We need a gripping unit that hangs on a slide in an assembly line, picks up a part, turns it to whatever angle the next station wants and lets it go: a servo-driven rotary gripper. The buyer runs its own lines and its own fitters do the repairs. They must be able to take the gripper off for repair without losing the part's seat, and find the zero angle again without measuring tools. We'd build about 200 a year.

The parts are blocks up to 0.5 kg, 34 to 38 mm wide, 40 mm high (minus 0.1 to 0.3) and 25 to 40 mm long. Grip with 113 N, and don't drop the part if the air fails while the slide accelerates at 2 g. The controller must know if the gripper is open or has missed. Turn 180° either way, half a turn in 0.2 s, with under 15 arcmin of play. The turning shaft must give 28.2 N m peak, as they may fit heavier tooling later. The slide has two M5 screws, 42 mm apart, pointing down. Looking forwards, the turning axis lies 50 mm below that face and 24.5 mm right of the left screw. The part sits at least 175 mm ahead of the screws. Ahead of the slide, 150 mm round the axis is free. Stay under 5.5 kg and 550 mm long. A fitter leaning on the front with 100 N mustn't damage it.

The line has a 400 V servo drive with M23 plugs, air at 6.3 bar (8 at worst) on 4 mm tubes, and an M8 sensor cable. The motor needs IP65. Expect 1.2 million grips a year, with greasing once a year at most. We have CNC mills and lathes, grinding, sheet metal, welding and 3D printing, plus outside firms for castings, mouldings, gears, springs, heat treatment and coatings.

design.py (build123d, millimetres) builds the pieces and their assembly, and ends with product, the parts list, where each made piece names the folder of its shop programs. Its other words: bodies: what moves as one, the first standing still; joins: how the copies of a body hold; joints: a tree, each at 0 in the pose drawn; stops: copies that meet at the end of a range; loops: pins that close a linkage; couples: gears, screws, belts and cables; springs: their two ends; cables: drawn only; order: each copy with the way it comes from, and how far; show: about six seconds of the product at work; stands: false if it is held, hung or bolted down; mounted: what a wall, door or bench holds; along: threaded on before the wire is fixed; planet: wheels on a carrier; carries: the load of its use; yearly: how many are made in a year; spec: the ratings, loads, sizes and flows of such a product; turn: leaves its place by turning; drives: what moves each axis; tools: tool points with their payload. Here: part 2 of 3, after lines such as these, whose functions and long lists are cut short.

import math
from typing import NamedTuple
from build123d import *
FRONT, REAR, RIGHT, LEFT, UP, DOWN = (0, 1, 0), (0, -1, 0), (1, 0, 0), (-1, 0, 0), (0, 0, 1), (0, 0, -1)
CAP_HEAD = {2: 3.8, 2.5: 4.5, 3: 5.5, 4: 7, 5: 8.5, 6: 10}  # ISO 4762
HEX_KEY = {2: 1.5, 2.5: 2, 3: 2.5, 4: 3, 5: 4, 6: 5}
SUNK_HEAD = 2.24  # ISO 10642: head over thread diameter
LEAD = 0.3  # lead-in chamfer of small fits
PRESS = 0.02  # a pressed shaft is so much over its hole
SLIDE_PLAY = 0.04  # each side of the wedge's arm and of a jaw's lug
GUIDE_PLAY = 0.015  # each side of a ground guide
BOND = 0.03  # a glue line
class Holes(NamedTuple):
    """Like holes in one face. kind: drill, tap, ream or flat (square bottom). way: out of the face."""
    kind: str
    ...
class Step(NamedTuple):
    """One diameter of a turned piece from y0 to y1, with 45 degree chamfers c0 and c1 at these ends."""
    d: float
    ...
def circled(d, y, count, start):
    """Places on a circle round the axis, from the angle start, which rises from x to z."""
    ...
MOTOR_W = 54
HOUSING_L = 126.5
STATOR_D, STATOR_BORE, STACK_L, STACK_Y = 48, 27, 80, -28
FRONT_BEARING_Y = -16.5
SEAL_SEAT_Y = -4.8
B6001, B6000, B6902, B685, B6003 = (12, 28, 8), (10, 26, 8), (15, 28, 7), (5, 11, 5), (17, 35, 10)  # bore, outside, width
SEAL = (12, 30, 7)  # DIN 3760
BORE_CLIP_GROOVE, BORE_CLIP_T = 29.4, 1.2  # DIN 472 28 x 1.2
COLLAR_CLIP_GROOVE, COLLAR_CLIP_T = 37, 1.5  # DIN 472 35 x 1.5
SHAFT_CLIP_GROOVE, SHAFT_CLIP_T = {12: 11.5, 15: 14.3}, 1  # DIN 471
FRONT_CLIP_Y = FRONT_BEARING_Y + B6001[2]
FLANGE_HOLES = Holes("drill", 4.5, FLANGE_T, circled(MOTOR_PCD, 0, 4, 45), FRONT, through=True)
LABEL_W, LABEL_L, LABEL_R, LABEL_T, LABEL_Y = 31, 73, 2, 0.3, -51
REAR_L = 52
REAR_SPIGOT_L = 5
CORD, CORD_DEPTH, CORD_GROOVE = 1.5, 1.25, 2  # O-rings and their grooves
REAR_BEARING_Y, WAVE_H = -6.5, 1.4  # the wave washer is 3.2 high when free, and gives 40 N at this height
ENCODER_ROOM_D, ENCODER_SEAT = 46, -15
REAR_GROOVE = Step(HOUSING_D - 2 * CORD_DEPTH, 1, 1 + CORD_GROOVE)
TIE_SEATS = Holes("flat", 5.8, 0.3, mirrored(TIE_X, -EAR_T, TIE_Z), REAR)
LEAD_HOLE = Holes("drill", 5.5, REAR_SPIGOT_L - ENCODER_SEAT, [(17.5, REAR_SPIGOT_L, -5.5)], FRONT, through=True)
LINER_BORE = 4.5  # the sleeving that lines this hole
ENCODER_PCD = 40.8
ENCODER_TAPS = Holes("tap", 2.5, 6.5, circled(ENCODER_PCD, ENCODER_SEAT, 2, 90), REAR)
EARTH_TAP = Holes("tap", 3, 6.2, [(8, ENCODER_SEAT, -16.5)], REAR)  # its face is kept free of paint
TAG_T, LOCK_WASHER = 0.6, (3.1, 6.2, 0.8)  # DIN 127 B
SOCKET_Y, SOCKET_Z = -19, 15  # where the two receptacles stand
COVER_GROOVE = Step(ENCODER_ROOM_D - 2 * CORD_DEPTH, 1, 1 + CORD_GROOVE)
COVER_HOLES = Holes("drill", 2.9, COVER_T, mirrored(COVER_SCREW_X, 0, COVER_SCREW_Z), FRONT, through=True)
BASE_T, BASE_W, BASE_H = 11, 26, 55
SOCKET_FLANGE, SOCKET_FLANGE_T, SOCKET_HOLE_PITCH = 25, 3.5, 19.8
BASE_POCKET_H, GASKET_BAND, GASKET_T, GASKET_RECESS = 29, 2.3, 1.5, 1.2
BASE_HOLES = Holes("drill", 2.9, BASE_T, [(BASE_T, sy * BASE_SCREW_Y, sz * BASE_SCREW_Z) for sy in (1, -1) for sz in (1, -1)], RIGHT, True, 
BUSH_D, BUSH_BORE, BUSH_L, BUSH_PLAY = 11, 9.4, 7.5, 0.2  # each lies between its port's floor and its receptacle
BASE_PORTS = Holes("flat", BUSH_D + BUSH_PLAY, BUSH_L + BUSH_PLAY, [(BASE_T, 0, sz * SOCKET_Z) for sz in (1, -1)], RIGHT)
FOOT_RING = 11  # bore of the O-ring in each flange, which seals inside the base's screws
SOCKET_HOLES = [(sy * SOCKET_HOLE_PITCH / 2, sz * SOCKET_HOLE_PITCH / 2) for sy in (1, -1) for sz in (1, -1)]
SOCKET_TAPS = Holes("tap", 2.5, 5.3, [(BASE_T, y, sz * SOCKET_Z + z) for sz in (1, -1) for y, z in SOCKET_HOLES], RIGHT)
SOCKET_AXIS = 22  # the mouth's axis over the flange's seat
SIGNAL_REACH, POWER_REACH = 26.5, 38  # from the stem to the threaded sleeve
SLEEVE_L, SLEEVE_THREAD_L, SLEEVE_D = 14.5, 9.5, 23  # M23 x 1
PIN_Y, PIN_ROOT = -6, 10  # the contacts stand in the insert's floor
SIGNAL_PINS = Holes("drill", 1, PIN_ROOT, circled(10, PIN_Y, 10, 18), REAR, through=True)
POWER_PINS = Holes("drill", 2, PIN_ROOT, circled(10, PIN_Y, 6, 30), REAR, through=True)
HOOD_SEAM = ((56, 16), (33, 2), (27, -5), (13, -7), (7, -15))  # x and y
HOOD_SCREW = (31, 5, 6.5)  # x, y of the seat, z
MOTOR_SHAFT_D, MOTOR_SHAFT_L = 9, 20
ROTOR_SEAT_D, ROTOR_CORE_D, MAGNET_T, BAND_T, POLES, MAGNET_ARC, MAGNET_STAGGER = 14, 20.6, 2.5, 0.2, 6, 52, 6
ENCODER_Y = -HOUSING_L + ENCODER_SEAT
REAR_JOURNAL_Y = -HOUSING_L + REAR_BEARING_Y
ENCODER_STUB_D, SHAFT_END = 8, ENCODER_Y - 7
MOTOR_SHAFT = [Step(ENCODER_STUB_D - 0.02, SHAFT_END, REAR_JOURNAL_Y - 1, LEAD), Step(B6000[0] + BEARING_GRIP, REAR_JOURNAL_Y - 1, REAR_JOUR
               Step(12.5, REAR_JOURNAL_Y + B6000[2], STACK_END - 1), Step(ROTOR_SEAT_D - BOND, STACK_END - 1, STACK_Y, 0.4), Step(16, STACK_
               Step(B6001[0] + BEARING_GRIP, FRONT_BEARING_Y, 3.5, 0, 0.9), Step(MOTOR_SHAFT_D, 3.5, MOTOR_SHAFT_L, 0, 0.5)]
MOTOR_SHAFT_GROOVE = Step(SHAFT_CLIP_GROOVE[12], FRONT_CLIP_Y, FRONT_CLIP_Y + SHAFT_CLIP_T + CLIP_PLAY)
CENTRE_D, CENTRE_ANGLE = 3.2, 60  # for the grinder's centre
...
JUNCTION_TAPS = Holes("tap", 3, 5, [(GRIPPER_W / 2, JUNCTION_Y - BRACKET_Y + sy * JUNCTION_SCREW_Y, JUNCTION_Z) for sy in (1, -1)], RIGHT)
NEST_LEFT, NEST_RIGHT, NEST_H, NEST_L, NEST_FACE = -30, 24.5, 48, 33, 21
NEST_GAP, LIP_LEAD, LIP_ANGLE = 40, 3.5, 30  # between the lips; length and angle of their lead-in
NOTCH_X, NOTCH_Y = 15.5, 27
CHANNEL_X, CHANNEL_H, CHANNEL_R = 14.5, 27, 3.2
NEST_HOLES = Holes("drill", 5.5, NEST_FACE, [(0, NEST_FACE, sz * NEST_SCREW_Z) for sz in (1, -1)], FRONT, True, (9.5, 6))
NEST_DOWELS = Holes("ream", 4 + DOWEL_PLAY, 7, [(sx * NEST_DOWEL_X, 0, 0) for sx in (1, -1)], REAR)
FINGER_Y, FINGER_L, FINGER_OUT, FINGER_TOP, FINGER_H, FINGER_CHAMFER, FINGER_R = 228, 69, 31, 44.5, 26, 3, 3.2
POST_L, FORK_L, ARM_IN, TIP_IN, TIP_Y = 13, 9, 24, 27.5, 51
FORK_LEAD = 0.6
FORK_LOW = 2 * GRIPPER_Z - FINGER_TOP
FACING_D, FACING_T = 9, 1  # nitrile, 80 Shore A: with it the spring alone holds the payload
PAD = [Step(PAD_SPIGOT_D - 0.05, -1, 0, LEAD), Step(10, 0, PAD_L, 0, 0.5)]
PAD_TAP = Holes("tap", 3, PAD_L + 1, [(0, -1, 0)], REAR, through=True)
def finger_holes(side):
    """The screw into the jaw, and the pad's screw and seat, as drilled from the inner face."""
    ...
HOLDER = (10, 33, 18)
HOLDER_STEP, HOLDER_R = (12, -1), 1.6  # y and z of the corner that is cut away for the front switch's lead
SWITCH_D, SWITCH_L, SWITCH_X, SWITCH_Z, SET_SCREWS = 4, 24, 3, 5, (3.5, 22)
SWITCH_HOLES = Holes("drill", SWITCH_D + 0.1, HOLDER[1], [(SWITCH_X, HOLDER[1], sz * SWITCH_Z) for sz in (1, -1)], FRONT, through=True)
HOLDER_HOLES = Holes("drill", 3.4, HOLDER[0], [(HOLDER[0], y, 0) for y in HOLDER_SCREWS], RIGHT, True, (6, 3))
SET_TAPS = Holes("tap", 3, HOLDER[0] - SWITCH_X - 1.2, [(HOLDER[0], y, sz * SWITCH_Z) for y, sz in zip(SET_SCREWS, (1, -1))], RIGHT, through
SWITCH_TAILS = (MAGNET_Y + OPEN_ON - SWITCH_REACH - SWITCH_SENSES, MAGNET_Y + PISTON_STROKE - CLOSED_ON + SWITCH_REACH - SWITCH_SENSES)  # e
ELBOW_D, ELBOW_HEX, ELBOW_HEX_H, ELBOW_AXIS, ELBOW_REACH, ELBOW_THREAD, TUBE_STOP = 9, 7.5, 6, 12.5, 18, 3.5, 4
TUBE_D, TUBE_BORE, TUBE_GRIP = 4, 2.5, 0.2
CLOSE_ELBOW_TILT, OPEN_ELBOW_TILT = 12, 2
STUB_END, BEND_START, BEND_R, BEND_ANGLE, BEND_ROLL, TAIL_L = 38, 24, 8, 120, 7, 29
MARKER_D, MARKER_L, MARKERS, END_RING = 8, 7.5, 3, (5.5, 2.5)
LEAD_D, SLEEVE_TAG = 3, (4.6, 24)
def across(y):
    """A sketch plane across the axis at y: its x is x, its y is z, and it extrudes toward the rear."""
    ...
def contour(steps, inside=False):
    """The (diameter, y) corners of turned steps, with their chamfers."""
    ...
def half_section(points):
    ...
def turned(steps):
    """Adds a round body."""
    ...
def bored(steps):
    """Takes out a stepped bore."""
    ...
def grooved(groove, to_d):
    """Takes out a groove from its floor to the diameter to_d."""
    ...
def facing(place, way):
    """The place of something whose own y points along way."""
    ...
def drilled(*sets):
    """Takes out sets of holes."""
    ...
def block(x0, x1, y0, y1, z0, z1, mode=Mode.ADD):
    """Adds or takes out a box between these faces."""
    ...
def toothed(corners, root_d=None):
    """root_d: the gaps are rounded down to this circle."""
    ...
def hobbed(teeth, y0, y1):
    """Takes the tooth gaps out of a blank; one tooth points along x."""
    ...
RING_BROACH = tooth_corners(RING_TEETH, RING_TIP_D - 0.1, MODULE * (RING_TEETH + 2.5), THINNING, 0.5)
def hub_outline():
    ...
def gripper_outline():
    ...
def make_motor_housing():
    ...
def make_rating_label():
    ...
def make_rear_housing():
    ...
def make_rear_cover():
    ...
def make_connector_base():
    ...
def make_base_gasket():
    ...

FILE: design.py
def make_lead_bush():
    return upright(contour([Step(BUSH_D, 0, BUSH_L, LEAD)]) + contour([Step(BUSH_BORE, 0, BUSH_L, 0.4, 0.4)], inside=True)[::-1])


def make_lead_liner():
    return tube(LEAD_HOLE.d - 0.1, LINER_BORE, ENCODER_SEAT - 0.3, REAR_SPIGOT_L + 2)


def make_motor_shaft():
    with BuildPart() as shaft:
        turned(MOTOR_SHAFT)
        grooved(MOTOR_SHAFT_GROOVE, B6001[0] + 1)
        drilled(ENCODER_SHAFT_TAP)
        point = MOTOR_SHAFT_L - CENTRE_D / 2 / math.tan(math.radians(CENTRE_ANGLE / 2))
        revolve(half_section([(0, MOTOR_SHAFT_L), (CENTRE_D, MOTOR_SHAFT_L), (0, point)]), Axis.Y, mode=Mode.SUBTRACT)
    return shaft.part


def make_rotor_core():
    with BuildPart() as core:
        turned(ROTOR_CORE)
        bored(ROTOR_CORE_BORE)
    return core.part


def make_rotor_magnet():
    """One pole: its two halves are staggered against cogging."""
    with BuildPart() as magnet:
        for half in (0, 1):
            ends = (-(half + 1) * STACK_L / 2, -half * STACK_L / 2)
            section = half_section(contour([Step(ROTOR_CORE_D + 2 * BOND, *ends)]) + contour([Step(ROTOR_CORE_D + 2 * MAGNET_T, *ends)])[::-1])
            revolve(section.rotate(Axis.Y, half * MAGNET_STAGGER), Axis.Y, MAGNET_ARC)
    return magnet.part


def tube(outside, inside, y0, y1, edge=0):
    with BuildPart() as ring:
        turned([Step(outside, y0, y1, edge, edge)])
        bored([Step(inside, y0, y1)])
    return ring.part


def make_rotor_band():
    return tube(ROTOR_CORE_D + 2 * (MAGNET_T + BAND_T), ROTOR_CORE_D + 2 * MAGNET_T + 0.04, -STACK_L, 0)


def make_stator_stack():
    with BuildPart() as stack:
        with BuildSketch(across(0)):
            Circle(STATOR_D / 2)
            Circle(YOKE_D / 2, mode=Mode.SUBTRACT)
            Circle(SHOE_D / 2)
            with PolarLocations((YOKE_D + SHOE_D) / 4, SLOTS):
                Rectangle((YOKE_D - SHOE_D) / 2 + 1, TOOTH_W)
            with PolarLocations(SHOE_D / 2, SLOTS, start_angle=180 / SLOTS):
                Rectangle(4, SLOT_GAP, mode=Mode.SUBTRACT)
            Circle(STATOR_BORE / 2, mode=Mode.SUBTRACT)
        extrude(amount=STACK_L)
    return stack.part


def make_stator_coil():
    with BuildPart() as coil:
        with BuildSketch(Plane.YZ.offset(COIL_IN)):
            with Locations((-STACK_L / 2, 0)):
                RectangleRounded(STACK_L + 2 * (LINER + COIL_T), TOOTH_W + 2 * (LINER + COIL_T), COIL_T + LINER)
                Rectangle(STACK_L, TOOTH_W, mode=Mode.SUBTRACT)
        extrude(amount=COIL_OUT - COIL_IN)
    return coil.part


def make_lead_ring():
    """Carries the star point, the lead terminals and the thermistor behind the coils."""
    return tube(YOKE_D + 2, 2 * COIL_IN, -LEAD_RING_T, 0, 0.5)


def make_encoder_foot():
    """Spring steel: two legs stand on the housing and two carry the case, so that it follows the shaft but cannot turn."""
    r, half, t = GIMBAL_D / 2, GIMBAL_LEG_W / 2, ENCODER_FOOT_T
    with BuildPart() as foot:
        with BuildSketch(across(GIMBAL_Y)):
            Circle(r - 0.5)
            Rectangle(GIMBAL_D, GIMBAL_LEG_W)
            Rectangle(GIMBAL_LEG_W, GIMBAL_D)
            Circle(GIMBAL_BORE / 2, mode=Mode.SUBTRACT)
        extrude(amount=t)
        for side in (1, -1):
            block(-half, half, GIMBAL_Y, 0, side * (r - t), side * r)
            block(-half, half, -t, 0, side * r, side * (ENCODER_PCD / 2 + 2.2))
            block(side * (r - t), side * r, -ENCODER_NECK, GIMBAL_Y, -half, half)
            block(side * (r - 3), side * r, -ENCODER_NECK, t - ENCODER_NECK, -half, half)
        drilled(Holes("drill", 2.7, t, circled(ENCODER_PCD, 0, 2, 90), FRONT, through=True))
    return foot.part


def make_encoder_case():
    """It rides on the disc's hub by two ball bearings in its neck, which are not drawn"""
    with BuildPart() as case:
        turned([Step(ENCODER_D, -ENCODER_L, -ENCODER_NECK, 0.8, 0.8), Step(20, -ENCODER_NECK, -1)])
        bored([Step(7, -ENCODER_L, 1.5 - ENCODER_L), Step(ENCODER_D - 3, 1.5 - ENCODER_L, -ENCODER_NECK - 1.5), Step(12.1, -ENCODER_NECK - 1.5, 0)])
        block(-ENCODER_PLUG_X - 2.5, -ENCODER_PLUG_X + 2.5, -ENCODER_L, 2 - ENCODER_L, -6, 6, Mode.SUBTRACT)
    return case.part


def make_encoder_disc():
    with BuildPart() as disc:
        turned([Step(28, -ENCODER_HUB_L - 2.6, -ENCODER_HUB_L - 2), Step(12, -ENCODER_HUB_L - 2, 0)])
        bored([Step(6, -ENCODER_HUB_L - 2.6, -ENCODER_HUB_L), Step(3.4, -ENCODER_HUB_L, SHAFT_END - ENCODER_Y), Step(ENCODER_STUB_D, SHAFT_END - ENCODER_Y, 0, 0, LEAD)])
    return disc.part


def make_encoder_board():
    with BuildPart() as board:
        turned([Step(ENCODER_D - 3, -1.6, 0)])
        bored([Step(7, -1.6, 0)])
        block(7, 13, 0, 2.4, -3, 3)  # optical scanner over the disc's track
        for z in (-10, 10):
            block(-3.5, 3.5, -2.8, -1.6, z - 3.5, z + 3.5)  # signal processor and data memory
        block(-ENCODER_PLUG_X - 2.4, -ENCODER_PLUG_X + 2.4, -ENCODER_L - ENCODER_BOARD_Y, -1.6, -5.9, 5.9)  # keyed socket
        block(-ENCODER_PLUG_X - 1.5, -ENCODER_PLUG_X + 1.5, -ENCODER_L - ENCODER_BOARD_Y, -4, -5, 5, Mode.SUBTRACT)
    return board.part


def make_encoder_plug():
    with BuildPart() as plug:
        block(-1.52, 1.52, 0, 4.5, -5, 5)
        block(-2.4, 2.4, -5, 0, -5.9, 5.9)
    return plug.part


def make_earth_tag():
    with BuildPart() as tag:
        with BuildSketch(across(0)):
            Circle(2.75)
            Rectangle(7, 2.6, align=(Align.MIN, Align.CENTER))
            Circle(1.6, mode=Mode.SUBTRACT)
        extrude(amount=TAG_T)
        block(4, 7, -2.6, -TAG_T, -1.3, 1.3)
    return tag.part


def make_lock_washer():
    bore, outside, thickness = LOCK_WASHER
    with BuildPart() as washer:
        add(make_flat_ring(*LOCK_WASHER))
        with Locations(Location((outside / 2, 0, thickness / 2), (30, 0, 0))):
            Box(bore + 0.4, 0.25, 4 * thickness, mode=Mode.SUBTRACT)  # the split
    return washer.part


def receptacle(reach):
    """The angled body of an M23 receptacle; x = 0 is its flange's seat, and the mouth points to the rear."""
    stem = ((SOCKET_FLANGE_T, 11.4), (5, 11.4), (5.5, 12.2), (12, 12.6), (24, 12.9), (35, 12.6), (38.5, 11), (40, 7))  # x, radius
    hood = ((1, 25, 14.9, 12.5), (-7, 25.3, 15.7, 13.5), (-15, 24.6, 15.4, 13.7), (-21, 23.1, 14.1, 13.3), (-SIGNAL_REACH, SOCKET_AXIS, 12.6, 12.6))  # y, middle x, half axes
    with BuildPart() as body:
        with BuildSketch(Plane.YZ):
            RectangleRounded(SOCKET_FLANGE, SOCKET_FLANGE, 2.6)
        extrude(amount=SOCKET_FLANGE_T)
        with BuildSketch():
            with BuildLine():
                Polyline((stem[-1][0], 0), (stem[0][0], 0), *stem[:4])
                Spline(*stem[3:])
                Line(stem[-1], (stem[-1][0], 0))
            make_face()
        revolve(axis=Axis.X)
        for y, x, high, wide in hood:
            with BuildSketch(across(y)):
                with Locations((x, 0)):
                    Ellipse(high, wide)
        loft()
        with BuildSketch(across(1 - SIGNAL_REACH)):
            with Locations((SOCKET_AXIS, 0)):
                Circle(12.4)
        extrude(amount=reach - SIGNAL_REACH + 1.01)
        for x, r in ((0, BUSH_BORE / 2), (SOCKET_FLANGE_T, 6.5)):
            with BuildSketch(Plane.YZ.offset(x)):
                Circle(r)
            extrude(amount=SOCKET_AXIS + 5.5 - x, mode=Mode.SUBTRACT)
        with BuildSketch(Plane.YZ):
            Circle(FOOT_RING / 2 + CORD_GROOVE)
            Circle(FOOT_RING / 2, mode=Mode.SUBTRACT)
        extrude(amount=CORD_DEPTH, mode=Mode.SUBTRACT)
        for y, r in ((0, 6.4), (4 - reach, 10)):
            with BuildSketch(across(y)):
                with Locations((SOCKET_AXIS, 0)):
                    Circle(r)
            extrude(amount=reach + 1, mode=Mode.SUBTRACT)
    return body.part


def hood_side():
    with BuildSketch(mode=Mode.PRIVATE) as sketch:
        Polygon(*HOOD_SEAM, (HOOD_SEAM[-1][0], -60), (HOOD_SEAM[0][0], -60), align=None)
        fillet([v for v in sketch.vertices() if (round(v.X), round(v.Y)) in HOOD_SEAM[1:-1]], 8)
    return sketch.sketch


def hood_screws(y):
    return [(HOOD_SCREW[0], y, sz * HOOD_SCREW[2]) for sz in (1, -1)]


def make_receptacle_foot():
    body = receptacle(SIGNAL_REACH)
    with BuildPart() as foot:
        add(body)
        extrude(hood_side(), 20, both=True, mode=Mode.SUBTRACT)
        drilled(Holes("drill", 2.7, 42, [(42, y, z) for y, z in SOCKET_HOLES], RIGHT, True, (4.8, 42 - SOCKET_FLANGE_T)),
                Holes("drill", 2.2, 18, hood_screws(14), FRONT, True, (4.2, 14 - HOOD_SCREW[1])))
    return foot.part


def receptacle_hood(reach):
    body = receptacle(reach)
    with BuildPart() as hood:
        add(body)
        extrude(hood_side(), 20, both=True, mode=Mode.INTERSECT)
        drilled(Holes("flat", 2, 11.5, hood_screws(HOOD_SCREW[1]), FRONT))
    return hood.part


def make_signal_hood():
    return receptacle_hood(SIGNAL_REACH)


def make_power_hood():
    return receptacle_hood(POWER_REACH)


def make_receptacle_sleeve():
    with BuildPart() as sleeve:
        turned([Step(21.5, -SLEEVE_L, -SLEEVE_THREAD_L, 0.4), Step(SLEEVE_D, -SLEEVE_THREAD_L, -1.2, 0.6, 0.6), Step(21.5, -1.2, 0), Step(20 + PRESS, 0, 4)])
        bored([Step(19, -SLEEVE_L, 4, LEAD)])
        for crest in range(1, 7):
            y = crest - SLEEVE_THREAD_L + 0.65
            revolve(half_section([(SLEEVE_D - 1, y), (SLEEVE_D + 0.2, y - 0.42), (SLEEVE_D + 0.2, y + 0.42)]), Axis.Y, mode=Mode.SUBTRACT)
    return sleeve.part


def receptacle_insert(pins):
    with BuildPart() as insert:
        turned([Step(19 + PRESS, -SLEEVE_L + 1.5, 4)])
        bored([Step(15.5, -SLEEVE_L + 1.5, PIN_Y)])
        block(6.5, 8, -SLEEVE_L + 1.5, PIN_Y, -1, 1)  # key
        drilled(pins)
    return insert.part


def make_signal_insert():
    return receptacle_insert(SIGNAL_PINS)


def make_power_insert():
    return receptacle_insert(POWER_PINS)


def make_signal_pin():
    with BuildPart() as pin:
        turned([Step(SIGNAL_PINS.d + PRESS, -7, PIN_ROOT, LEAD)])
    return pin.part


def make_power_pin():
    with BuildPart() as pin:
        turned([Step(POWER_PINS.d + PRESS, -4, PIN_ROOT, 0.6)])
    return pin.part


# ---------------------------------------------------------------- gearbox

def make_adapter():
    with BuildPart() as adapter:
        with BuildSketch(across(ADAPTER_L)):
            RectangleRounded(GEARBOX_D, GEARBOX_D, ADAPTER_R)
        extrude(amount=ADAPTER_L)
        bored(ADAPTER_BORE)
        drilled(MOTOR_TAPS, ADAPTER_HOLES, ACCESS_TAPS, ADAPTER_DOWELS)
    return adapter.part


def make_input_flange():
    with BuildPart() as flange:
        turned(INPUT_FLANGE)
        bored(INPUT_BORE)
        grooved(INPUT_GROOVE, B6902[1] - 1)
        drilled(INPUT_TAPS, *INPUT_RADIAL_TAPS, INPUT_DOWEL)
    return flange.part


def make_clamp_hub():
    with BuildPart() as hub:
        turned(CLAMP_HUB)
        bored(CLAMP_BORE)
        grooved(CLAMP_GROOVE, B6902[0] + 1)
        block(-CLAMP_SLIT / 2, CLAMP_SLIT / 2, CLAMP_Y, CLAMP_SLIT_END, -CLAMP_D, CLAMP_D, Mode.SUBTRACT)
        drilled(CLAMP_SEATS, CLAMP_HOLES, CLAMP_TAPS)
    return hub.part


def make_ring_barrel():
    with BuildPart() as barrel:
        turned(BARREL)
        bored(BARREL_BORE)
        drilled(*RADIAL_HOLES, BARREL_DOWELS, BARREL_REAR_DOWEL, BARREL_TAPS)
        extrude(across(RING_Y1) * toothed(RING_BROACH), RING_Y1 - RING_Y0, dir=REAR, mode=Mode.SUBTRACT)
    return barrel.part


def make_first_sun():
    with BuildPart() as sun:
        turned(SUN_1)
        bored(SUN_1_BORE)
        hobbed(SUN_TEETH, 0, SUN_1_W)
    return sun.part


def make_second_sun():
    with BuildPart() as sun:
        turned(SUN_2)
        hobbed(SUN_TEETH, 0, SUN_2_W)
    return sun.part


def make_planet():
    with BuildPart() as planet:
        turned(PLANET)
        bored(PLANET_BORE)
        hobbed(PLANET_TEETH, 0, PLANET_W)
    return planet.part


def make_planet_pin():
    with BuildPart() as pin:
        turned(PLANET_PIN)
    return pin.part


def make_output_pin():
    with BuildPart() as pin:
        turned(OUTPUT_PIN)
    return pin.part


def make_first_carrier():
    with BuildPart() as carrier:
        turned(CARRIER)
        bored(CARRIER_BORE)
        drilled(PIN_HOLES)
    return carrier.part


def make_output_shaft():
    with BuildPart() as shaft:
        turned(OUTPUT_SHAFT)
        bored(OUTPUT_BORE)
        with BuildSketch(Plane.XY.offset(OUTPUT_D / 2 - KEY_DEPTH)):
            with Locations((0, KEY_Y - STAGE_2_Y)):
                SlotOverall(KEY_L, KEY_W, rotation=90)
        extrude(amount=KEY_DEPTH, mode=Mode.SUBTRACT)
        drilled(OUTPUT_PIN_HOLES, OUTPUT_TAP)
    return shaft.part


def make_output_collar():
    with BuildPart() as collar:
        turned(COLLAR)
        bored(COLLAR_BORE)
        for groove in COLLAR_GROOVES:
            grooved(groove, B6003[1] - 1)
        drilled(COLLAR_TAPS, COLLAR_HOLES, COLLAR_DOWELS)
    return collar.part


def make_bearing_spacer():
    with BuildPart() as spacer:
        turned(SPACER)
        bored(SPACER_BORE)
    return spacer.part


# ---------------------------------------------------------------- tooling

def make_mounting_plate():
    with BuildPart() as plate:
        block(PLATE_LEFT, PLATE_RIGHT, 0, PLATE_T, -PLATE_H / 2, PLATE_H / 2)
        bored(PLATE_BORE)
        drilled(PLATE_HOLES, BARREL_BOLT_HOLES, PLATE_TAPS, PLATE_ZERO, PLATE_CLIP_TAP)
    return plate.part

def make_hub():
    with BuildPart() as hub:
        extrude(across(HUB_T) * hub_outline(), HUB_T, dir=REAR)
        turned(HUB_BOSS)
        bored(HUB_BORE)
        block(-KEY_W / 2, KEY_W / 2, HUB_BOSS[0].y0, HUB_T, 0, OUTPUT_D / 2 + KEYWAY_DEPTH, Mode.SUBTRACT)
        block(-HUB_SLIT / 2, HUB_SLIT / 2, HUB_BOSS[0].y0, HUB_T, HUB_LOW, 0, Mode.SUBTRACT)
        block(HUB_CLAMP_SEAT, HUB_CLAMP_SEAT + HUB_SLIT, 0, HUB_T, HUB_LOW, HUB_RELIEF_END, Mode.SUBTRACT)
        drilled(HUB_HOLES, HUB_DOWELS, HUB_ZERO, HUB_CLAMP_HOLE, HUB_CLAMP_TAP)
    return hub.part


def bracket_plan():
    right = [(HUB_W / 2, 0), (HUB_W / 2, WING_T), (ROOT_W / 2, WING_T), (GRIPPER_W / 2, TAPER_END), (GRIPPER_W / 2, BEAM_END), (NOSE_W / 2, BEAM_END), (NOSE_W / 2, BRACKET_L)]
    with BuildSketch(mode=Mode.PRIVATE) as sketch:
        Polygon(*right, *[(-x, y) for x, y in right[::-1]], align=None)
        fillet([v for v in sketch.vertices() if (round(abs(v.X), 3), round(v.Y, 3)) in (right[2], right[5])], BRACKET_R)
    return sketch.sketch


def make_bracket():
    with BuildPart() as bracket:
        extrude(bracket_plan(), BEAM_H / 2, both=True)
        block(-HUB_W, HUB_W, 0, WING_T, -BEAM_H, BEAM_H, Mode.SUBTRACT)
        extrude(across(WING_T) * hub_outline(), WING_T, dir=REAR)
        with BuildSketch(Plane.XY.offset(-BEAM_H / 2)):
            for y0, y1 in BRACKET_POCKETS:
                with Locations((0, (y0 + y1) / 2)):
                    RectangleRounded(POCKET_W, y1 - y0, POCKET_R)
        extrude(amount=POCKET_DEPTH, mode=Mode.SUBTRACT)
        drilled(BRACKET_TAPS, BRACKET_DOWELS, SHAFT_ROOM, END_SCREW_HOLE, DRIVER_HOLE, MOUNT_HOLES, CENTRING_SEATS, NOSE_TAPS, NOSE_DOWELS, JUNCTION_TAPS, BRACKET_CLIP_TAP)
    return bracket.part


def nest_outline():
    with BuildSketch(mode=Mode.PRIVATE) as sketch:
        with Locations(((NEST_LEFT + NEST_RIGHT) / 2, 0)):
            Rectangle(NEST_RIGHT - NEST_LEFT, NEST_H)
        with Locations(*[(side * (CHANNEL_X + NEST_H / 2), 0) for side in (1, -1)]):
            RectangleRounded(NEST_H, CHANNEL_H, CHANNEL_R, mode=Mode.SUBTRACT)  # the fingers close into these
    return sketch.sketch


def make_nest():
    lip = [(NEST_FACE, NEST_GAP / 2), (NEST_L - LIP_LEAD, NEST_GAP / 2), (NEST_L, NEST_GAP / 2 + LIP_LEAD * math.tan(math.radians(LIP_ANGLE)))]
    with BuildPart() as nest:
        extrude(across(NEST_L) * nest_outline(), NEST_L, dir=REAR)
        with BuildSketch(Plane.YZ):
            Polygon(*lip, *[(y, -z) for y, z in lip[::-1]], align=None)
        extrude(amount=NEST_H, both=True, mode=Mode.SUBTRACT)
        block(NOTCH_X, NEST_RIGHT, NOTCH_Y, NEST_L, -NEST_H / 2, NEST_H / 2, Mode.SUBTRACT)
        drilled(NEST_HOLES, NEST_DOWELS)
    return nest.part


def finger_outline():
    """The finger from the side: y and z."""
    half = FINGER_H / 2
    with BuildSketch(mode=Mode.PRIVATE) as sketch:
        Polygon((0, -half), (FINGER_L, -half), (FINGER_L, half), (POST_L, half), (POST_L, FINGER_TOP), (0, FINGER_TOP), align=None)
        fillet(sketch.vertices().sort_by_distance((POST_L, half, 0))[0], FINGER_R)
        chamfer(sketch.vertices().group_by(Axis.X)[-1], FINGER_CHAMFER)
    return sketch.sketch


def finger(side):
    """side: 1 for the right finger, -1 for the left."""
    with BuildPart() as part:
        extrude(Plane.YZ.offset(LUG_OUT) * finger_outline(), FINGER_OUT - LUG_OUT, dir=RIGHT)
        block(LUG_IN, LUG_OUT, 0, FORK_L, FORK_LOW, FINGER_TOP)
        block(LUG_IN, LUG_OUT, 0, FORK_L, GRIPPER_Z - NECK_H / 2, GRIPPER_Z + NECK_H / 2, Mode.SUBTRACT)  # the fork takes the jaw's lug
        chamfer([edge for edge in part.edges().filter_by(Axis.Y).group_by(Axis.X)[0] if abs(edge.center().Z - GRIPPER_Z) < NECK_H / 2 + 1], FORK_LEAD)
        block(LUG_OUT, ARM_IN, POST_L + FINGER_R, FINGER_L, -FINGER_H, FINGER_H, Mode.SUBTRACT)
        block(LUG_OUT, TIP_IN, TIP_Y, FINGER_L, -FINGER_H, FINGER_H, Mode.SUBTRACT)
        drilled(*finger_holes(1))
        if side < 0:
            mirror(about=Plane.YZ, mode=Mode.REPLACE)
    return part.part


def make_right_finger():
    return finger(1)


def make_left_finger():
    return finger(-1)


def make_grip_pad():
    with BuildPart() as pad:
        turned(PAD)
        drilled(PAD_TAP)
    return pad.part


def make_pad_facing():
    with BuildPart() as facing:
        with BuildSketch():
            Circle(FACING_D / 2)
        extrude(amount=FACING_T)
    return facing.part


# ---------------------------------------------------------------- gripper

def make_gripper_body():
    with BuildPart() as body:
        extrude(across(BODY_L) * gripper_outline(), BODY_L, dir=REAR)
        block(-TONGUE_W / 2, TONGUE_W / 2, BODY_L, BODY_END, -GUIDE_H / 2, GUIDE_H / 2)
        chamfer(body.edges().filter_by(Axis.Z).group_by(Axis.Y)[-1], TONGUE_CHAMFER)
        for width, floor in WEDGE_ROOMS:
            with BuildSketch(across(BODY_END)):
                SlotOverall(width, WEDGE_ROOM_H)
            extrude(amount=BODY_END - floor, mode=Mode.SUBTRACT)
        bored(BODY_BORE)
        revolve(half_section([(0, MOUTH_L), (RAMP_D, MOUTH_L), (BORE_D, RAMP_END), (0, RAMP_END)]), Axis.Y, mode=Mode.SUBTRACT)
        grooved(ROD_GROOVE, ROD_D - 1)
        drilled(CAP_TAPS, PORT_TAPS, CLOSE_DUCT, OPEN_DUCT, GALLERY, MOUNT_TAPS, BODY_SEATS, *RAIL_TAPS, *TONGUE_DOWELS, HOLDER_TAPS)
    return body.part


def make_spring_cap():
    with BuildPart() as cap:
        extrude(across(0) * gripper_outline(), CAP_L, dir=REAR)
        turned(CAP_SPIGOT)
        grooved(CAP_GROOVE, MOUTH_D)
        bored(CAP_POCKET)
        drilled(CAP_HOLES)
    return cap.part


def make_piston():
    outside, inside, floor = MAGNET_POCKET
    with BuildPart() as piston:
        turned(PISTON)
        bored(PISTON_BORE)
        grooved(PISTON_GROOVE, BORE_D)
        grooved(Step(inside, floor, PISTON_FACE), outside)
        drilled(*SKIRT_HOLES)
    return piston.part


def make_closing_spring():
    with BuildPart() as spring:
        with BuildSketch():
            Circle(SPRING_D / 2)
            Circle(SPRING_D / 2 - SPRING_WIRE, mode=Mode.SUBTRACT)
        extrude(amount=SPRING_L)
    return spring.part


def arm_edge(y, side, play=0):
    """The point at y on the outer (1) or inner (-1) face of the wedge's right arm."""
    return ARM_X + WEDGE_SLOPE * y + side * (ARM_W / 2 + play), y


def wedge_outline(rear=STEM_END):
    root_y = (STEM_W / 2 - ARM_X - ARM_W / 2) / WEDGE_SLOPE
    right = [(STEM_W / 2, rear), arm_edge(root_y, 1), arm_edge(ARM_TIP, 1), arm_edge(ARM_TIP, -1), arm_edge(CROTCH_Y, -1)]
    with BuildSketch(mode=Mode.PRIVATE) as sketch:
        Polygon(*right, *[(-x, y) for x, y in right[::-1]], align=None)
        fillet([v for v in sketch.vertices() if min(abs(v.Y - root_y), abs(v.Y - CROTCH_Y)) < 1e-3], WEDGE_R)
        fillet(sketch.vertices().group_by(Axis.Y)[-1], 0.5)
    return sketch.sketch


def make_wedge():
    with BuildPart() as wedge:
        extrude(wedge_outline(), WEDGE_T / 2, both=True)
        turned([*ROD, Step(ROD[0].d + 2 * ROOT_R, ROD[0].y1, STEM_END, ROOT_R)])
        for side in (1, -1):
            block(-STEM_W, STEM_W, ROD[0].y1, STEM_END, side * WEDGE_T / 2, side * WEDGE_T, Mode.SUBTRACT)
        drilled(WEDGE_TAP)
    return wedge.part


GROOVE_FLOOR = -WEDGE_T / 2 - ROOT_R - 0.1
GROOVE_START, GROOVE_END = -3, ARM_TIP + PISTON_STROKE + 5
RUNNER_Y0, RUNNER_Y1, RUNNER_BACK, RIB_Z = GUIDE_Y0 + GUIDE_PLAY, GUIDE_Y1 - GUIDE_PLAY, GUIDE_PLAY - GUIDE_H / 2, -LEDGE_Z - GUIDE_PLAY
WEB_Y, LUG_Y, LUG_Z = LEDGE_Y + ROOT_R + RAIL_GAP, NECK_END + ROOT_R, NECK_H / 2 - SLIDE_PLAY


def jaw_section():
    """Core, runner and lug from the side: y and z."""
    core = CORE_H / 2
    roots = [(WEB_Y, -core), (WEB_Y, RIB_Z), (RUNNER_Y1, -core), (LUG_Y, -core), (LUG_Y, core)]
    edges = [(RUNNER_Y0, RIB_Z), (RUNNER_Y0, RUNNER_BACK), (RUNNER_Y1, RUNNER_BACK)]
    with BuildSketch(mode=Mode.PRIVATE) as sketch:
        Polygon((JAW_REAR, core), (JAW_REAR, -core), *roots[:2], *edges, *roots[2:4], (LUG_Y, -LUG_Z), (LUG_END, -LUG_Z), (LUG_END, LUG_Z), (LUG_Y, LUG_Z), roots[4], align=None)
        fillet([v for v in sketch.vertices() if any(math.dist((v.X, v.Y), root) < 1e-3 for root in roots)], ROOT_R)
        chamfer([v for v in sketch.vertices() if any(math.dist((v.X, v.Y), edge) < 1e-3 for edge in edges)], RUNNER_CHAMFER)
    return sketch.sketch


def make_jaw():
    """The right jaw, open; the left one is the same, turned over. The runner's long edges are broken."""
    with BuildPart() as jaw:
        extrude(Plane.YZ.offset(JAW_TAIL) * jaw_section(), JAW_OUT - JAW_TAIL, dir=RIGHT)
        block(JAW_TAIL, JAW_IN, 0, LUG_END, GROOVE_FLOOR, NECK_H, Mode.SUBTRACT)  # the other jaw and the wedge pass here
        with BuildSketch():
            with Locations((LUG_IN - GRIPPER_W / 2, NECK_END), (LUG_OUT + GRIPPER_W / 2, NECK_END)):
                RectangleRounded(GRIPPER_W, LUG_END, ROOT_R, align=(Align.CENTER, Align.MIN))
        extrude(amount=NECK_H, both=True, mode=Mode.SUBTRACT)  # beside the lug
        along = Vector(WEDGE_SLOPE, 1).normalized()
        with BuildSketch(Plane((*arm_edge(GROOVE_START, 0), GROOVE_FLOOR + GUIDE_H / 2), (along.Y, -along.X, 0), along)):
            RectangleRounded((ARM_W + 2 * SLIDE_PLAY) * along.Y, GUIDE_H, ROOT_R)
        extrude(amount=(GROOVE_END - GROOVE_START) / along.Y, mode=Mode.SUBTRACT)
        drilled(JAW_TAP)
    return jaw.part


def make_guide_rail():
    """The upper rail; the lower one is the same, turned over."""
    with BuildPart() as rail:
        extrude(across(RAIL_L) * gripper_outline(), RAIL_L, dir=REAR)
        block(-GRIPPER_W, GRIPPER_W, 0, RAIL_L, -GRIPPER_H, RAIL_GAP / 2, Mode.SUBTRACT)
        block(-GRIPPER_W, GRIPPER_W, TONGUE_L - RAIL_GAP, RAIL_L, 0, RAIL_IN, Mode.SUBTRACT)
        block(-GRIPPER_W, GRIPPER_W, TONGUE_L + LEDGE_Y, TONGUE_L + GUIDE_Y1, 0, GUIDE_H / 2, Mode.SUBTRACT)
        block(-GRIPPER_W, GRIPPER_W, TONGUE_L + GUIDE_Y0, TONGUE_L + LEDGE_Y, LEDGE_Z, GUIDE_H / 2, Mode.SUBTRACT)
        with BuildSketch():
            RectangleRounded(TONGUE_W + 2 * RAIL_GAP, 2 * (TONGUE_L + RAIL_GAP), RAIL_SEAT_R)
        extrude(amount=GUIDE_H / 2, mode=Mode.SUBTRACT)
        drilled(RAIL_HOLES, RAIL_DOWELS, LID_TAP)
    return rail.part


def make_wedge_cover():
    with BuildPart() as cover:
        with BuildSketch(across(LID_T)):
            RectangleRounded(LID_W, LID_H, LID_R)
        extrude(amount=LID_T)
        drilled(LID_HOLES)
    return cover.part


def holder_outline():
    """The holder from the side: y and z."""
    (y, z), long, half = HOLDER_STEP, HOLDER[1], HOLDER[2] / 2
    with BuildSketch(mode=Mode.PRIVATE) as sketch:
        Polygon((0, z), (y, z), (y, -half), (long, -half), (long, half), (0, half), align=None)
        fillet(sketch.vertices().sort_by_distance((y, z, 0))[0], HOLDER_R)
    return sketch.sketch


def make_switch_holder():
    with BuildPart() as holder:
        extrude(Plane.YZ * holder_outline(), HOLDER[0], dir=RIGHT)
        drilled(SWITCH_HOLES, HOLDER_HOLES, SET_TAPS)
    return holder.part


# ---------------------------------------------------------------- standard parts

def hex_socket(flats, z, depth):
    extrude(Plane.XY.offset(z) * Face(Wire.make_polygon([(x, y) for x, _, y in circled(flats / math.cos(math.pi / 6), 0, 6, 0)])), depth, dir=DOWN, mode=Mode.SUBTRACT)


def screw(d, length, head, flats, socket_top, socket_depth):
    """head: (radius, z) corners from the shank upward."""
    tip = 0.12 * d if d < 5 else 0.6
    with BuildPart() as part:
        with BuildSketch(Plane.XZ):
            Polygon((0, -length), (d / 2 - tip, -length), (d / 2, tip - length), *head, (0, head[-1][1]), align=None)
        revolve(axis=Axis.Z)
        hex_socket(flats, socket_top, socket_depth)
    return part.part


def make_cap_screw(d, length):
    r = CAP_HEAD[d] / 2
    return screw(d, length, [(d / 2, 0), (r, 0), (r, 0.9 * d), (r - 0.1 * d, d)], HEX_KEY[d], d, 0.55 * d)


def make_countersunk_screw(d, length):
    r = SUNK_HEAD * d / 2
    return screw(d, length, [(d / 2, d / 2 - r), (r, 0)], {2: 1.3, 4: 2.5}[d], 0, 0.44 * d)


def make_button_screw(d, length):
    r, h = 0.95 * d, 0.55 * d
    return screw(d, length, [(d / 2, 0), (r, 0), (r, 0.15 * h), (0.9 * r, 0.45 * h), (0.68 * r, 0.8 * h), (0.45 * r, h)], {2.5: 1.5, 3: 2, 4: 2.5}[d], h, 0.6 * h)


def make_set_screw(d, length):
    return screw(d, length, [(d / 2, 0)], d / 2, 0, 0.39 * length)


def make_dowel(d, length):
    with BuildPart() as dowel:
        Cylinder(d / 2, length, align=(Align.CENTER, Align.CENTER, Align.MIN))
        chamfer(dowel.edges().filter_by(GeomType.CIRCLE), 0.1 * d)
    return dowel.part


def upright(points):
    """A ring about z through (diameter, z) corners."""
    with BuildPart() as ring:
        revolve(Plane.XZ * half_section(points), Axis.Z)
    return ring.part


def ball_row(bore, outside, width, play):
    """The inner ring's shoulder, with the raceway that the balls run in."""
    d, ball = bore + 0.32 * (outside - bore) + play, 0.25 * (outside - bore)
    return [(d, width / 2 + 0.4 * ball), (d - 0.3 * ball, width / 2 + 0.15 * ball), (d - 0.3 * ball, width / 2 - 0.15 * ball), (d, width / 2 - 0.4 * ball)]


def make_inner_ring(bore, outside, width):
    race = ball_row(bore, outside, width, 0)
    return upright([*contour([Step(bore, 0, width, LEAD, LEAD)], inside=True), (race[0][0], width), *race, (race[0][0], 0)])


def make_outer_ring(bore, outside, width):
    """Its balls and both seals are drawn as one ring with it"""
    balls, land = ball_row(bore, outside, width, 0.04), outside - 0.25 * (outside - bore)
    return upright([*contour([Step(outside, 0, width, LEAD, LEAD)]), (land, width), (land, width - LEAD), (balls[0][0], width - LEAD), *balls, (balls[0][0], LEAD), (land, LEAD), (land, 0)])


def make_needle_cup():
    bore, outside, width = NEEDLE
    with BuildPart() as cup:
        Cylinder(outside / 2, width)
        fillet(cup.edges().filter_by(GeomType.CIRCLE), 0.8 * CUP_WALL)  # drawn and rolled over
        Cylinder(outside / 2 - CUP_WALL, width - 2 * CUP_WALL, mode=Mode.SUBTRACT)
        Cylinder(bore / 2 + 0.2 * NEEDLE_D, width, mode=Mode.SUBTRACT)  # the lips keep the cage in
    return cup.part


def make_needles():
    middle, room = (NEEDLE[0] + NEEDLE_D) / 2, NEEDLE[2] - 2 * CUP_WALL
    with BuildPart() as needles:
        Cylinder(middle + 0.25 * NEEDLE_D, room - 0.2)  # the cage
        Cylinder(middle - 0.2 * NEEDLE_D, room, mode=Mode.SUBTRACT)
        with PolarLocations(middle, NEEDLES):
            Cylinder(NEEDLE_D / 2 - 0.01, room - 0.4 * NEEDLE_D - 0.6)
    return needles.part


def make_flat_ring(bore, outside, thickness):
    return upright([(bore, 0), (outside, 0), (outside, thickness), (bore, thickness)])


def make_o_ring(bore):
    with BuildPart() as ring:
        Torus((bore + CORD) / 2, CORD / 2)
    return ring.part


def make_shaft_seal():
    bore, outside, width = SEAL
    case = [(0.93, 0), (1, 0.1), (1, 0.9), (0.93, 1), (0.76, 1), (0.72, 0.95), (0.72, 0.28)]
    lip = [(0.3, 0.28), (0.25, 0.42), (0.3, 0.56), (0.4, 0.6), (0.4, 0.76), (0.3, 0.95), (0.23, 0.95), (0, 0.72), (0.205, 0.28), (0.22, 0)]
    return upright([(bore + a * (outside - bore), b * width) for a, b in case] + [(bore + 2 * a * width, b * width) for a, b in lip])


def make_wave_washer():
    outside, inside, thickness = 25.6, 21.4, 0.3
    wave, turns = (WAVE_H - thickness) / 2, [math.radians(10 * k) for k in range(36)]
    rims = [Edge.make_spline([(d / 2 * math.cos(a), d / 2 * math.sin(a), wave + wave * math.cos(3 * a)) for a in turns], periodic=True) for d in (inside, outside)]
    with BuildPart() as washer:
        extrude(Face.make_surface_from_curves(*rims), amount=thickness, dir=UP)
    return washer.part


def make_bore_circlip(d):
    outer, thickness, lug, back, hole, gap = {28: (BORE_CLIP_GROOVE / 2, BORE_CLIP_T, 4.8, 2.9, 2, 5.4), 35: (COLLAR_CLIP_GROOVE / 2, COLLAR_CLIP_T, 6, 3.4, 2.5, 7.5)}[d]
    with BuildPart() as ring:
        with BuildSketch():
            Circle(outer)
            with Locations((0, -0.2 * back)):
                Circle(outer - 0.8 * back, mode=Mode.SUBTRACT)
            with Locations((0, lug / 2 - outer + 0.3)):
                Rectangle(gap + 4 * hole, lug - 0.6)
            Circle(outer, mode=Mode.INTERSECT)
            Rectangle(gap, 2 * outer, align=(Align.CENTER, Align.MAX), mode=Mode.SUBTRACT)
            with Locations(*[(side * (gap / 2 + hole), 0.6 * lug - outer) for side in (1, -1)]):
                Circle(hole / 2, mode=Mode.SUBTRACT)
        extrude(amount=thickness)
    return ring.part


def make_shaft_circlip(d):
    inner, (lug, back), hole, wide, gap = SHAFT_CLIP_GROOVE[d] / 2, {12: (3.3, 1.8), 15: (3.6, 2.2)}[d], 1.7, 3.4, 3.3
    aside = (gap + wide) / 2
    with BuildPart() as ring:
        with BuildSketch():
            with Locations((0, 0.2 * back)):
                Circle(inner + 0.8 * back)
            with Locations((-aside, -0.6 * inner), (aside, -0.6 * inner)):
                Rectangle(wide, inner + lug, align=(Align.CENTER, Align.MAX))
            Circle(inner + lug, mode=Mode.INTERSECT)
            Circle(inner, mode=Mode.SUBTRACT)
            Rectangle(gap, inner + 2 * lug, align=(Align.CENTER, Align.MAX), mode=Mode.SUBTRACT)
            with Locations(*[(side * aside, -math.sqrt((inner + lug - hole) ** 2 - aside ** 2)) for side in (1, -1)]):
                Circle(hole / 2, mode=Mode.SUBTRACT)
        extrude(amount=SHAFT_CLIP_T)
    return ring.part


def make_key():
    with BuildPart() as key:
        with BuildSketch():
            SlotOverall(KEY_L, KEY_W)
        extrude(amount=KEY_W)
        chamfer(key.faces().sort_by(Axis.Z)[0].edges() + key.faces().sort_by(Axis.Z)[-1].edges(), LEAD)
    return key.part


def make_centring_sleeve():
    outside, bore, length = CENTRING
    return upright([*contour([Step(outside, 0, length, LEAD, LEAD)]), (bore, length), (bore, 0)])


def make_bundle_clip():
    """It stands on z = 0 with its screw on the z axis; the bundle runs along y, on the side of -x."""
    loop, bend, upper = (CLIP_D + CLIP_T) / 2, CLIP_BEND + CLIP_T / 2, 1.5 * CLIP_T + CLIP_GAP
    middle, end = loop + CLIP_T / 2, CLIP_END - CLIP_REACH
    fall = math.degrees(math.asin((middle - upper - bend) / (loop + bend)))
    bend_x = (loop + bend) * math.cos(math.radians(fall)) - CLIP_REACH
    with BuildPart() as clip:
        with BuildLine(Plane.XZ) as path:
            Line((end, CLIP_T / 2), (-CLIP_REACH, CLIP_T / 2))
            CenterArc((-CLIP_REACH, middle), loop, -90, -270 - fall)
            CenterArc((bend_x, upper + bend), bend, 180 - fall, 90 + fall)
            Line((bend_x, upper), (end, upper))
        with BuildSketch(Plane((end, 0, CLIP_T / 2), FRONT, LEFT)):
            Rectangle(CLIP_W, CLIP_T)
        sweep(path=path.line)
        Cylinder(CLIP_HOLE / 2, CLIP_W, mode=Mode.SUBTRACT)
        fillet(clip.edges().filter_by(Axis.Z).group_by(Axis.X)[-1], 0.4 * CLIP_W)
    return clip.part


def make_elbow_stud():
    """x = 0 is the port's face; the stud stands toward -x."""
    with BuildPart() as stud:
        with BuildSketch(Plane.YZ):
            RegularPolygon(ELBOW_HEX / 2, 6, major_radius=False)
        extrude(amount=-ELBOW_HEX_H)
        for d, x0, x1, mode in ((5, 0, ELBOW_THREAD, Mode.ADD), (4.5, -ELBOW_HEX_H - 3, 0, Mode.ADD), (TUBE_BORE, -ELBOW_AXIS, ELBOW_THREAD, Mode.SUBTRACT)):
            with BuildSketch(Plane.YZ.offset(x0)):
                Circle(d / 2)
            extrude(amount=x1 - x0, mode=mode)
    return stud.part


def make_elbow_body():
    """About the corner where stud and tube meet; the tube comes from the front."""
    rise = ELBOW_AXIS - ELBOW_HEX_H
    with BuildPart() as body:
        Sphere(ELBOW_D / 2 - 0.15)
        with BuildSketch(Plane.YZ):
            Circle(ELBOW_D / 2 - 0.4)
        extrude(amount=rise)
        turned([Step(ELBOW_D - 0.5, 0, 5.5), Step(ELBOW_D, 5.5, ELBOW_REACH - 2.2, LEAD, 0.5)])
        bored([Step(TUBE_BORE, -1.5, TUBE_STOP), Step(TUBE_D - TUBE_GRIP, TUBE_STOP, ELBOW_REACH - 6), Step(7, ELBOW_REACH - 6, ELBOW_REACH - 5), Step(6, ELBOW_REACH - 5, ELBOW_REACH)])
        for d, x in ((TUBE_BORE - 0.1, 0), (4.5, rise - 3)):
            with BuildSketch(Plane.YZ.offset(x)):
                Circle(d / 2)
            extrude(amount=rise, mode=Mode.SUBTRACT)
    return body.part


def make_elbow_collar():
    with BuildPart() as collar:
        turned([Step(7, ELBOW_REACH - 6, ELBOW_REACH - 5), Step(6, ELBOW_REACH - 5, ELBOW_REACH - 1.4), Step(ELBOW_D - 0.4, ELBOW_REACH - 1.4, ELBOW_REACH, 0, LEAD)])
        bored([Step(TUBE_D + 0.1, ELBOW_REACH - 6, ELBOW_REACH)])
    return collar.part


def make_closing_tube():
    return tube(TUBE_D, TUBE_BORE, TUBE_STOP, STUB_END)


def make_opening_tube():
    with BuildPart() as hose:
        with BuildLine(Plane.YZ) as path:
            straight = Line((TUBE_STOP, 0), (BEND_START, 0))
            bend = JernArc((BEND_START, 0), (1, 0), BEND_R, BEND_ANGLE)
            PolarLine(bend @ 1, TAIL_L, BEND_ANGLE)
        with BuildSketch(across(TUBE_STOP)):
            Circle(TUBE_D / 2)
            Circle(TUBE_BORE / 2, mode=Mode.SUBTRACT)
        sweep(path=path.line)
    return hose.part


def make_tube_marker():
    return tube(MARKER_D, TUBE_D - TUBE_GRIP, 0, MARKER_L)


def make_tube_end_ring():
    return tube(END_RING[0], TUBE_D - TUBE_GRIP, 0, END_RING[1])


def make_piston_switch():
    with BuildPart() as switch:
        turned([Step(SWITCH_D, 0, SWITCH_L, LEAD, LEAD)])
    return switch.part


def make_lead_sleeve():
    return tube(SLEEVE_TAG[0], LEAD_D + 0.1, 0, SLEEVE_TAG[1])


def make_junction_block():
    """x = 0 is its back; two M8 sockets face right, and the M8 plug for the host's cable faces down."""
    deep, long, high = JUNCTION
    with BuildPart() as junction:
        with BuildSketch(Plane.YZ):
            RectangleRounded(long, high, 3)
        extrude(amount=deep)
        with Locations((deep / 2, 0, -high / 2)):
            Cylinder(4, 8, align=(Align.CENTER, Align.CENTER, Align.MAX))
        drilled(Holes("flat", 8, 7, [(deep, 0, sz * JUNCTION_PORT_Z) for sz in (1, -1)], RIGHT),
                Holes("flat", 5.6, 7, [(deep / 2, 0, -high / 2 - 8)], DOWN),
                Holes("drill", 3.4, deep, [(deep, sy * JUNCTION_SCREW_Y, 0) for sy in (1, -1)], RIGHT, True, (6, 4)))
    return junction.part


M8_PLUG_L = 24


def make_switch_plug():
    with BuildPart() as plug:
        turned([Step(8, -6, 0, 0.5), Step(10, 0, 7, 0.4, 0.4), Step(8.5, 7, 17), Step(5.5, 17, M8_PLUG_L, 0, 0.5)])
    return plug.part


# ---------------------------------------------------------------- places in the unit

def at(x, y, z):
    """A point, with z measured from the turning axis."""
    return [x, y, z + AXIS_H]


def on_axis(y, turn=0, z=0):
    """A piece at the station y, turned so that its x rises toward z."""
    return Location(at(0, y, z), (0, -turn, 0))


def standing(place, way):
    """A standard part whose own z points along way."""
    turn = {UP: (0, 0, 0), DOWN: (180, 0, 0), FRONT: (-90, 0, 0), REAR: (90, 0, 0), RIGHT: (0, 90, 0), LEFT: (0, -90, 0)}
    return Location(place, turn[way])


def ring_at(y, z=0):
    """A standard ring that lies from the station y toward the front."""
    return standing(at(0, y, z), FRONT)


def seats(frame, holes, depth=None, far=False):
    """Where screws stand in these holes of the piece at frame: in the counterbore, so deep, or at the holes' far end."""
    depth = depth if depth is not None else holes.depth if far else holes.counterbore[1] if holes.counterbore else 0
    way = tuple(-v for v in holes.way) if far else holes.way
    return [frame * standing(Vector(place) - Vector(holes.way) * depth, way) for place in holes.places]


REAR_AT, COVER_AT, ENCODER_AT = on_axis(-HOUSING_L), on_axis(-HOUSING_L - REAR_L), on_axis(ENCODER_Y)
BASE_AT = REAR_AT * Location((MOTOR_W / 2, SOCKET_Y, 0))
FEET_AT = [BASE_AT * Location((BASE_T, 0, sz * SOCKET_Z)) for sz in (1, -1)]
MOUTHS_AT = [foot * Location((SOCKET_AXIS, -reach, 0)) for foot, reach in zip(FEET_AT, (SIGNAL_REACH, POWER_REACH))]
EARTH_TURN = 50
PIN_AXES = [(x, y, z) for y in (STAGE_1_Y, STAGE_2_Y) for x, _, z in PIN_HOLES.places]
PINS_AT = [Location(at(*pin)) for pin in PIN_AXES]
PLANET_Y = -WASHER_T - PLANET_PLAY / 2 - PLANET_W
BARREL_AT, PLATE_AT, HUB_AT, BRACKET_AT, NEST_AT = on_axis(ADAPTER_L), on_axis(PLATE_Y), on_axis(HUB_Y), on_axis(BRACKET_Y), on_axis(NEST_Y)
BODY_AT, PISTON_AT, FINGER_AT = on_axis(BODY_Y, 0, GRIPPER_Z), on_axis(PISTON_Y, 0, GRIPPER_Z), on_axis(FINGER_Y)
RAILS_AT = [on_axis(RAIL_Y, turn, GRIPPER_Z) for turn in (0, 180)]
JAWS_AT = [on_axis(JAW_Y, turn, GRIPPER_Z) for turn in (0, 180)]
LID_AT = on_axis(RAIL_Y + RAIL_L, 0, GRIPPER_Z)
HOLDER_AT = BODY_AT * Location((GRIPPER_W / 2, 0, HOLDER_Z))
SWITCHES = [(GRIPPER_W / 2 + SWITCH_X, y, GRIPPER_Z + HOLDER_Z + sz * SWITCH_Z) for y, sz in zip(SWITCH_TAILS, (1, -1))]
JUNCTION_AT = Location(at(GRIPPER_W / 2, JUNCTION_Y, JUNCTION_Z))

ELBOWS_AT = [BODY_AT * Location((x - ELBOW_AXIS, y, z), (tilt, 0, 0)) for (x, y, z), tilt in zip(PORT_TAPS.places, (CLOSE_ELBOW_TILT, OPEN_ELBOW_TILT))]
CURL_AT = ELBOWS_AT[1] * Location((0, 0, 0), (0, BEND_ROLL, 0))
TAIL_AT = CURL_AT * Location((0, BEND_START, BEND_R), (BEND_ANGLE, 0, 0)) * Location((0, 0, -BEND_R))
PADS_AT = [FINGER_AT * facing(holes.places[0], holes.way) for holes in (finger_holes(1)[1], finger_holes(-1)[1])]
CLIPS_AT = [seats(PLATE_AT, PLATE_CLIP_TAP)[0] * Rot(0, 0, 180), seats(BRACKET_AT, BRACKET_CLIP_TAP)[0]]
TAGS = [(44, 126.5, 28), (45, 129, 22)]  # where the white sleeves begin
TAG_TURN = 7

if __name__ == "__main__":
    magnet, coil, foot, sleeve = make_rotor_magnet(), make_stator_coil(), make_receptacle_foot(), make_receptacle_sleeve()
    signal_pin, power_pin, planet, planet_pin, cup, needles = make_signal_pin(), make_power_pin(), make_planet(), make_planet_pin(), make_needle_cup(), make_needles()
    washer, bore_clip, rail, jaw, pad = make_flat_ring(NEEDLE[0] + 0.06, 12, WASHER_T), make_bore_circlip(28), make_guide_rail(), make_jaw(), make_grip_pad()
    stud, elbow, collar, marker, switch, tag, plug = make_elbow_stud(), make_elbow_body(), make_elbow_collar(), make_tube_marker(), make_piston_switch(), make_lead_sleeve(), make_switch_plug()
    assembly = Compound(children=[
        on_axis(0) * make_motor_housing(),  # Motor housing-1
        Location(at(0, LABEL_Y, MOTOR_W / 2 - LABEL_T)) * make_rating_label(),  # Rating label-1
        on_axis(STACK_Y) * make_stator_stack(),  # Stator stack-1
        *[on_axis(STACK_Y, 360 * k / SLOTS) * coil for k in range(SLOTS)],  # Stator coil
        on_axis(LEAD_RING_Y) * make_lead_ring(),  # Stator lead ring-1
        on_axis(0) * make_motor_shaft(),  # Motor shaft-1
        on_axis(STACK_Y) * make_rotor_core(),  # Rotor core-1
        *[on_axis(STACK_Y, 360 * k / POLES) * magnet for k in range(POLES)],  # Rotor magnet
        on_axis(STACK_Y) * make_rotor_band(),  # Rotor band-1
        ring_at(FRONT_BEARING_Y) * make_inner_ring(*B6001),  # Front bearing inner-1
        ring_at(FRONT_BEARING_Y) * make_outer_ring(*B6001),  # Front bearing outer-1
        ring_at(FRONT_CLIP_Y) * bore_clip,  # Bore circlip-1
        ring_at(FRONT_CLIP_Y) * make_shaft_circlip(12),  # Motor shaft circlip-1
        standing(at(0, SEAL_SEAT_Y + SEAL[2], 0), REAR) * make_shaft_seal(),  # Shaft seal-1
        ring_at(REAR_JOURNAL_Y) * make_inner_ring(*B6000),  # Rear bearing inner-1
        ring_at(REAR_JOURNAL_Y) * make_outer_ring(*B6000),  # Rear bearing outer-1
        ring_at(REAR_JOURNAL_Y - WAVE_H) * make_wave_washer(),  # Wave washer-1
        REAR_AT * make_rear_housing(),  # Rear housing-1
        ring_at(-HOUSING_L + REAR_GROOVE.y0 + CORD_GROOVE / 2) * make_o_ring(45),  # Housing O-ring-1
        *[place * make_cap_screw(3, 16) for place in seats(REAR_AT, TIE_SEATS, TIE_SEATS.depth)],  # Housing screw
        REAR_AT * Location(EARTH_TAP.places[0], (0, -EARTH_TURN, 0)) * make_earth_tag(),  # Earth tag-1
        seats(REAR_AT, EARTH_TAP, -TAG_T)[0] * make_lock_washer(),  # Earth washer-1
        seats(REAR_AT, EARTH_TAP, -TAG_T - LOCK_WASHER[2])[0] * make_button_screw(3, 6),  # Earth screw-1
        REAR_AT * Location((LEAD_HOLE.places[0][0], 0, LEAD_HOLE.places[0][2])) * make_lead_liner(),  # Lead liner-1
        ENCODER_AT * make_encoder_foot(),  # Encoder foot-1
        ENCODER_AT * make_encoder_case(),  # Encoder case-1
        ENCODER_AT * make_encoder_disc(),  # Encoder disc-1
        on_axis(ENCODER_Y + ENCODER_BOARD_Y) * make_encoder_board(),  # Encoder board-1
        Location(at(-ENCODER_PLUG_X, ENCODER_Y - ENCODER_L, 0)) * make_encoder_plug(),  # Encoder plug-1
        standing(at(0, ENCODER_Y - ENCODER_HUB_L, 0), REAR) * make_cap_screw(3, 12),  # Encoder centre screw-1
        *[place * make_cap_screw(2.5, 6) for place in seats(REAR_AT, ENCODER_TAPS, -ENCODER_FOOT_T)],  # Encoder screw
        COVER_AT * make_rear_cover(),  # Rear cover-1
        ring_at(-HOUSING_L - REAR_L + COVER_GROOVE.y0 + CORD_GROOVE / 2) * make_o_ring(43),  # Cover O-ring-1
        *[place * make_button_screw(2.5, 8) for place in seats(COVER_AT, COVER_HOLES, far=True)],  # Cover screw
        BASE_AT * make_connector_base(),  # Connector base-1
        BASE_AT * standing((GASKET_RECESS, 0, 0), LEFT) * make_base_gasket(),  # Base gasket-1
        *[place * make_cap_screw(2.5, 10) for place in seats(BASE_AT, BASE_HOLES)],  # Base screw
        *[place * make_lead_bush() for place in seats(BASE_AT, BASE_PORTS, BASE_PORTS.depth)],  # Lead bush
        *[place * foot for place in FEET_AT],  # Receptacle foot
        *[place * standing((CORD_DEPTH / 2, 0, 0), RIGHT) * make_o_ring(FOOT_RING) for place in FEET_AT],  # Receptacle O-ring
        *[place * make_cap_screw(2.5, 8) for place in seats(BASE_AT, SOCKET_TAPS, -SOCKET_FLANGE_T)],  # Receptacle screw
        FEET_AT[0] * make_signal_hood(),  # Signal hood-1
        FEET_AT[1] * make_power_hood(),  # Power hood-1
        *[place * standing(seat, FRONT) * make_cap_screw(2, 10) for place in FEET_AT for seat in hood_screws(HOOD_SCREW[1])],  # Hood screw
        MOUTHS_AT[0] * sleeve,  # Signal sleeve-1
        MOUTHS_AT[1] * sleeve,  # Power sleeve-1
        MOUTHS_AT[0] * make_signal_insert(),  # Signal insert-1
        MOUTHS_AT[1] * make_power_insert(),  # Power insert-1
        *[MOUTHS_AT[0] * Location(place) * signal_pin for place in SIGNAL_PINS.places],  # Signal pin
        *[MOUTHS_AT[1] * Location(place) * power_pin for place in POWER_PINS.places],  # Power pin
        on_axis(0) * make_adapter(),  # Adapter-1
        *[place * make_button_screw(4, 16) for place in seats(on_axis(0), FLANGE_HOLES, far=True)],  # Motor screw
        *[place * make_cap_screw(4, 25) for place in seats(on_axis(0), ADAPTER_HOLES)],  # Adapter screw
        *[place * make_set_screw(8, 8) for place in seats(on_axis(0), ACCESS_TAPS)],  # Access plug
        BARREL_AT * make_input_flange(),  # Input flange-1
        ring_at(HUB_SHOULDER_Y) * make_inner_ring(*B6902),  # Input bearing inner-1
        ring_at(HUB_SHOULDER_Y) * make_outer_ring(*B6902),  # Input bearing outer-1
        ring_at(ADAPTER_L + INPUT_CLIP_Y) * bore_clip,  # Bore circlip-2
        ring_at(CLAMP_GROOVE.y0) * make_shaft_circlip(15),  # Hub circlip-1
        on_axis(0) * make_clamp_hub(),  # Clamp hub-1
        *[place * make_cap_screw(3, 12) for place in seats(on_axis(0), CLAMP_HOLES)],  # Clamp screw
        BARREL_AT * make_ring_barrel(),  # Ring barrel-1
        *[seats(BARREL_AT, holes, RADIAL_SCREW_SINK)[0] * make_countersunk_screw(4, 10) for holes in RADIAL_HOLES],  # Barrel screw
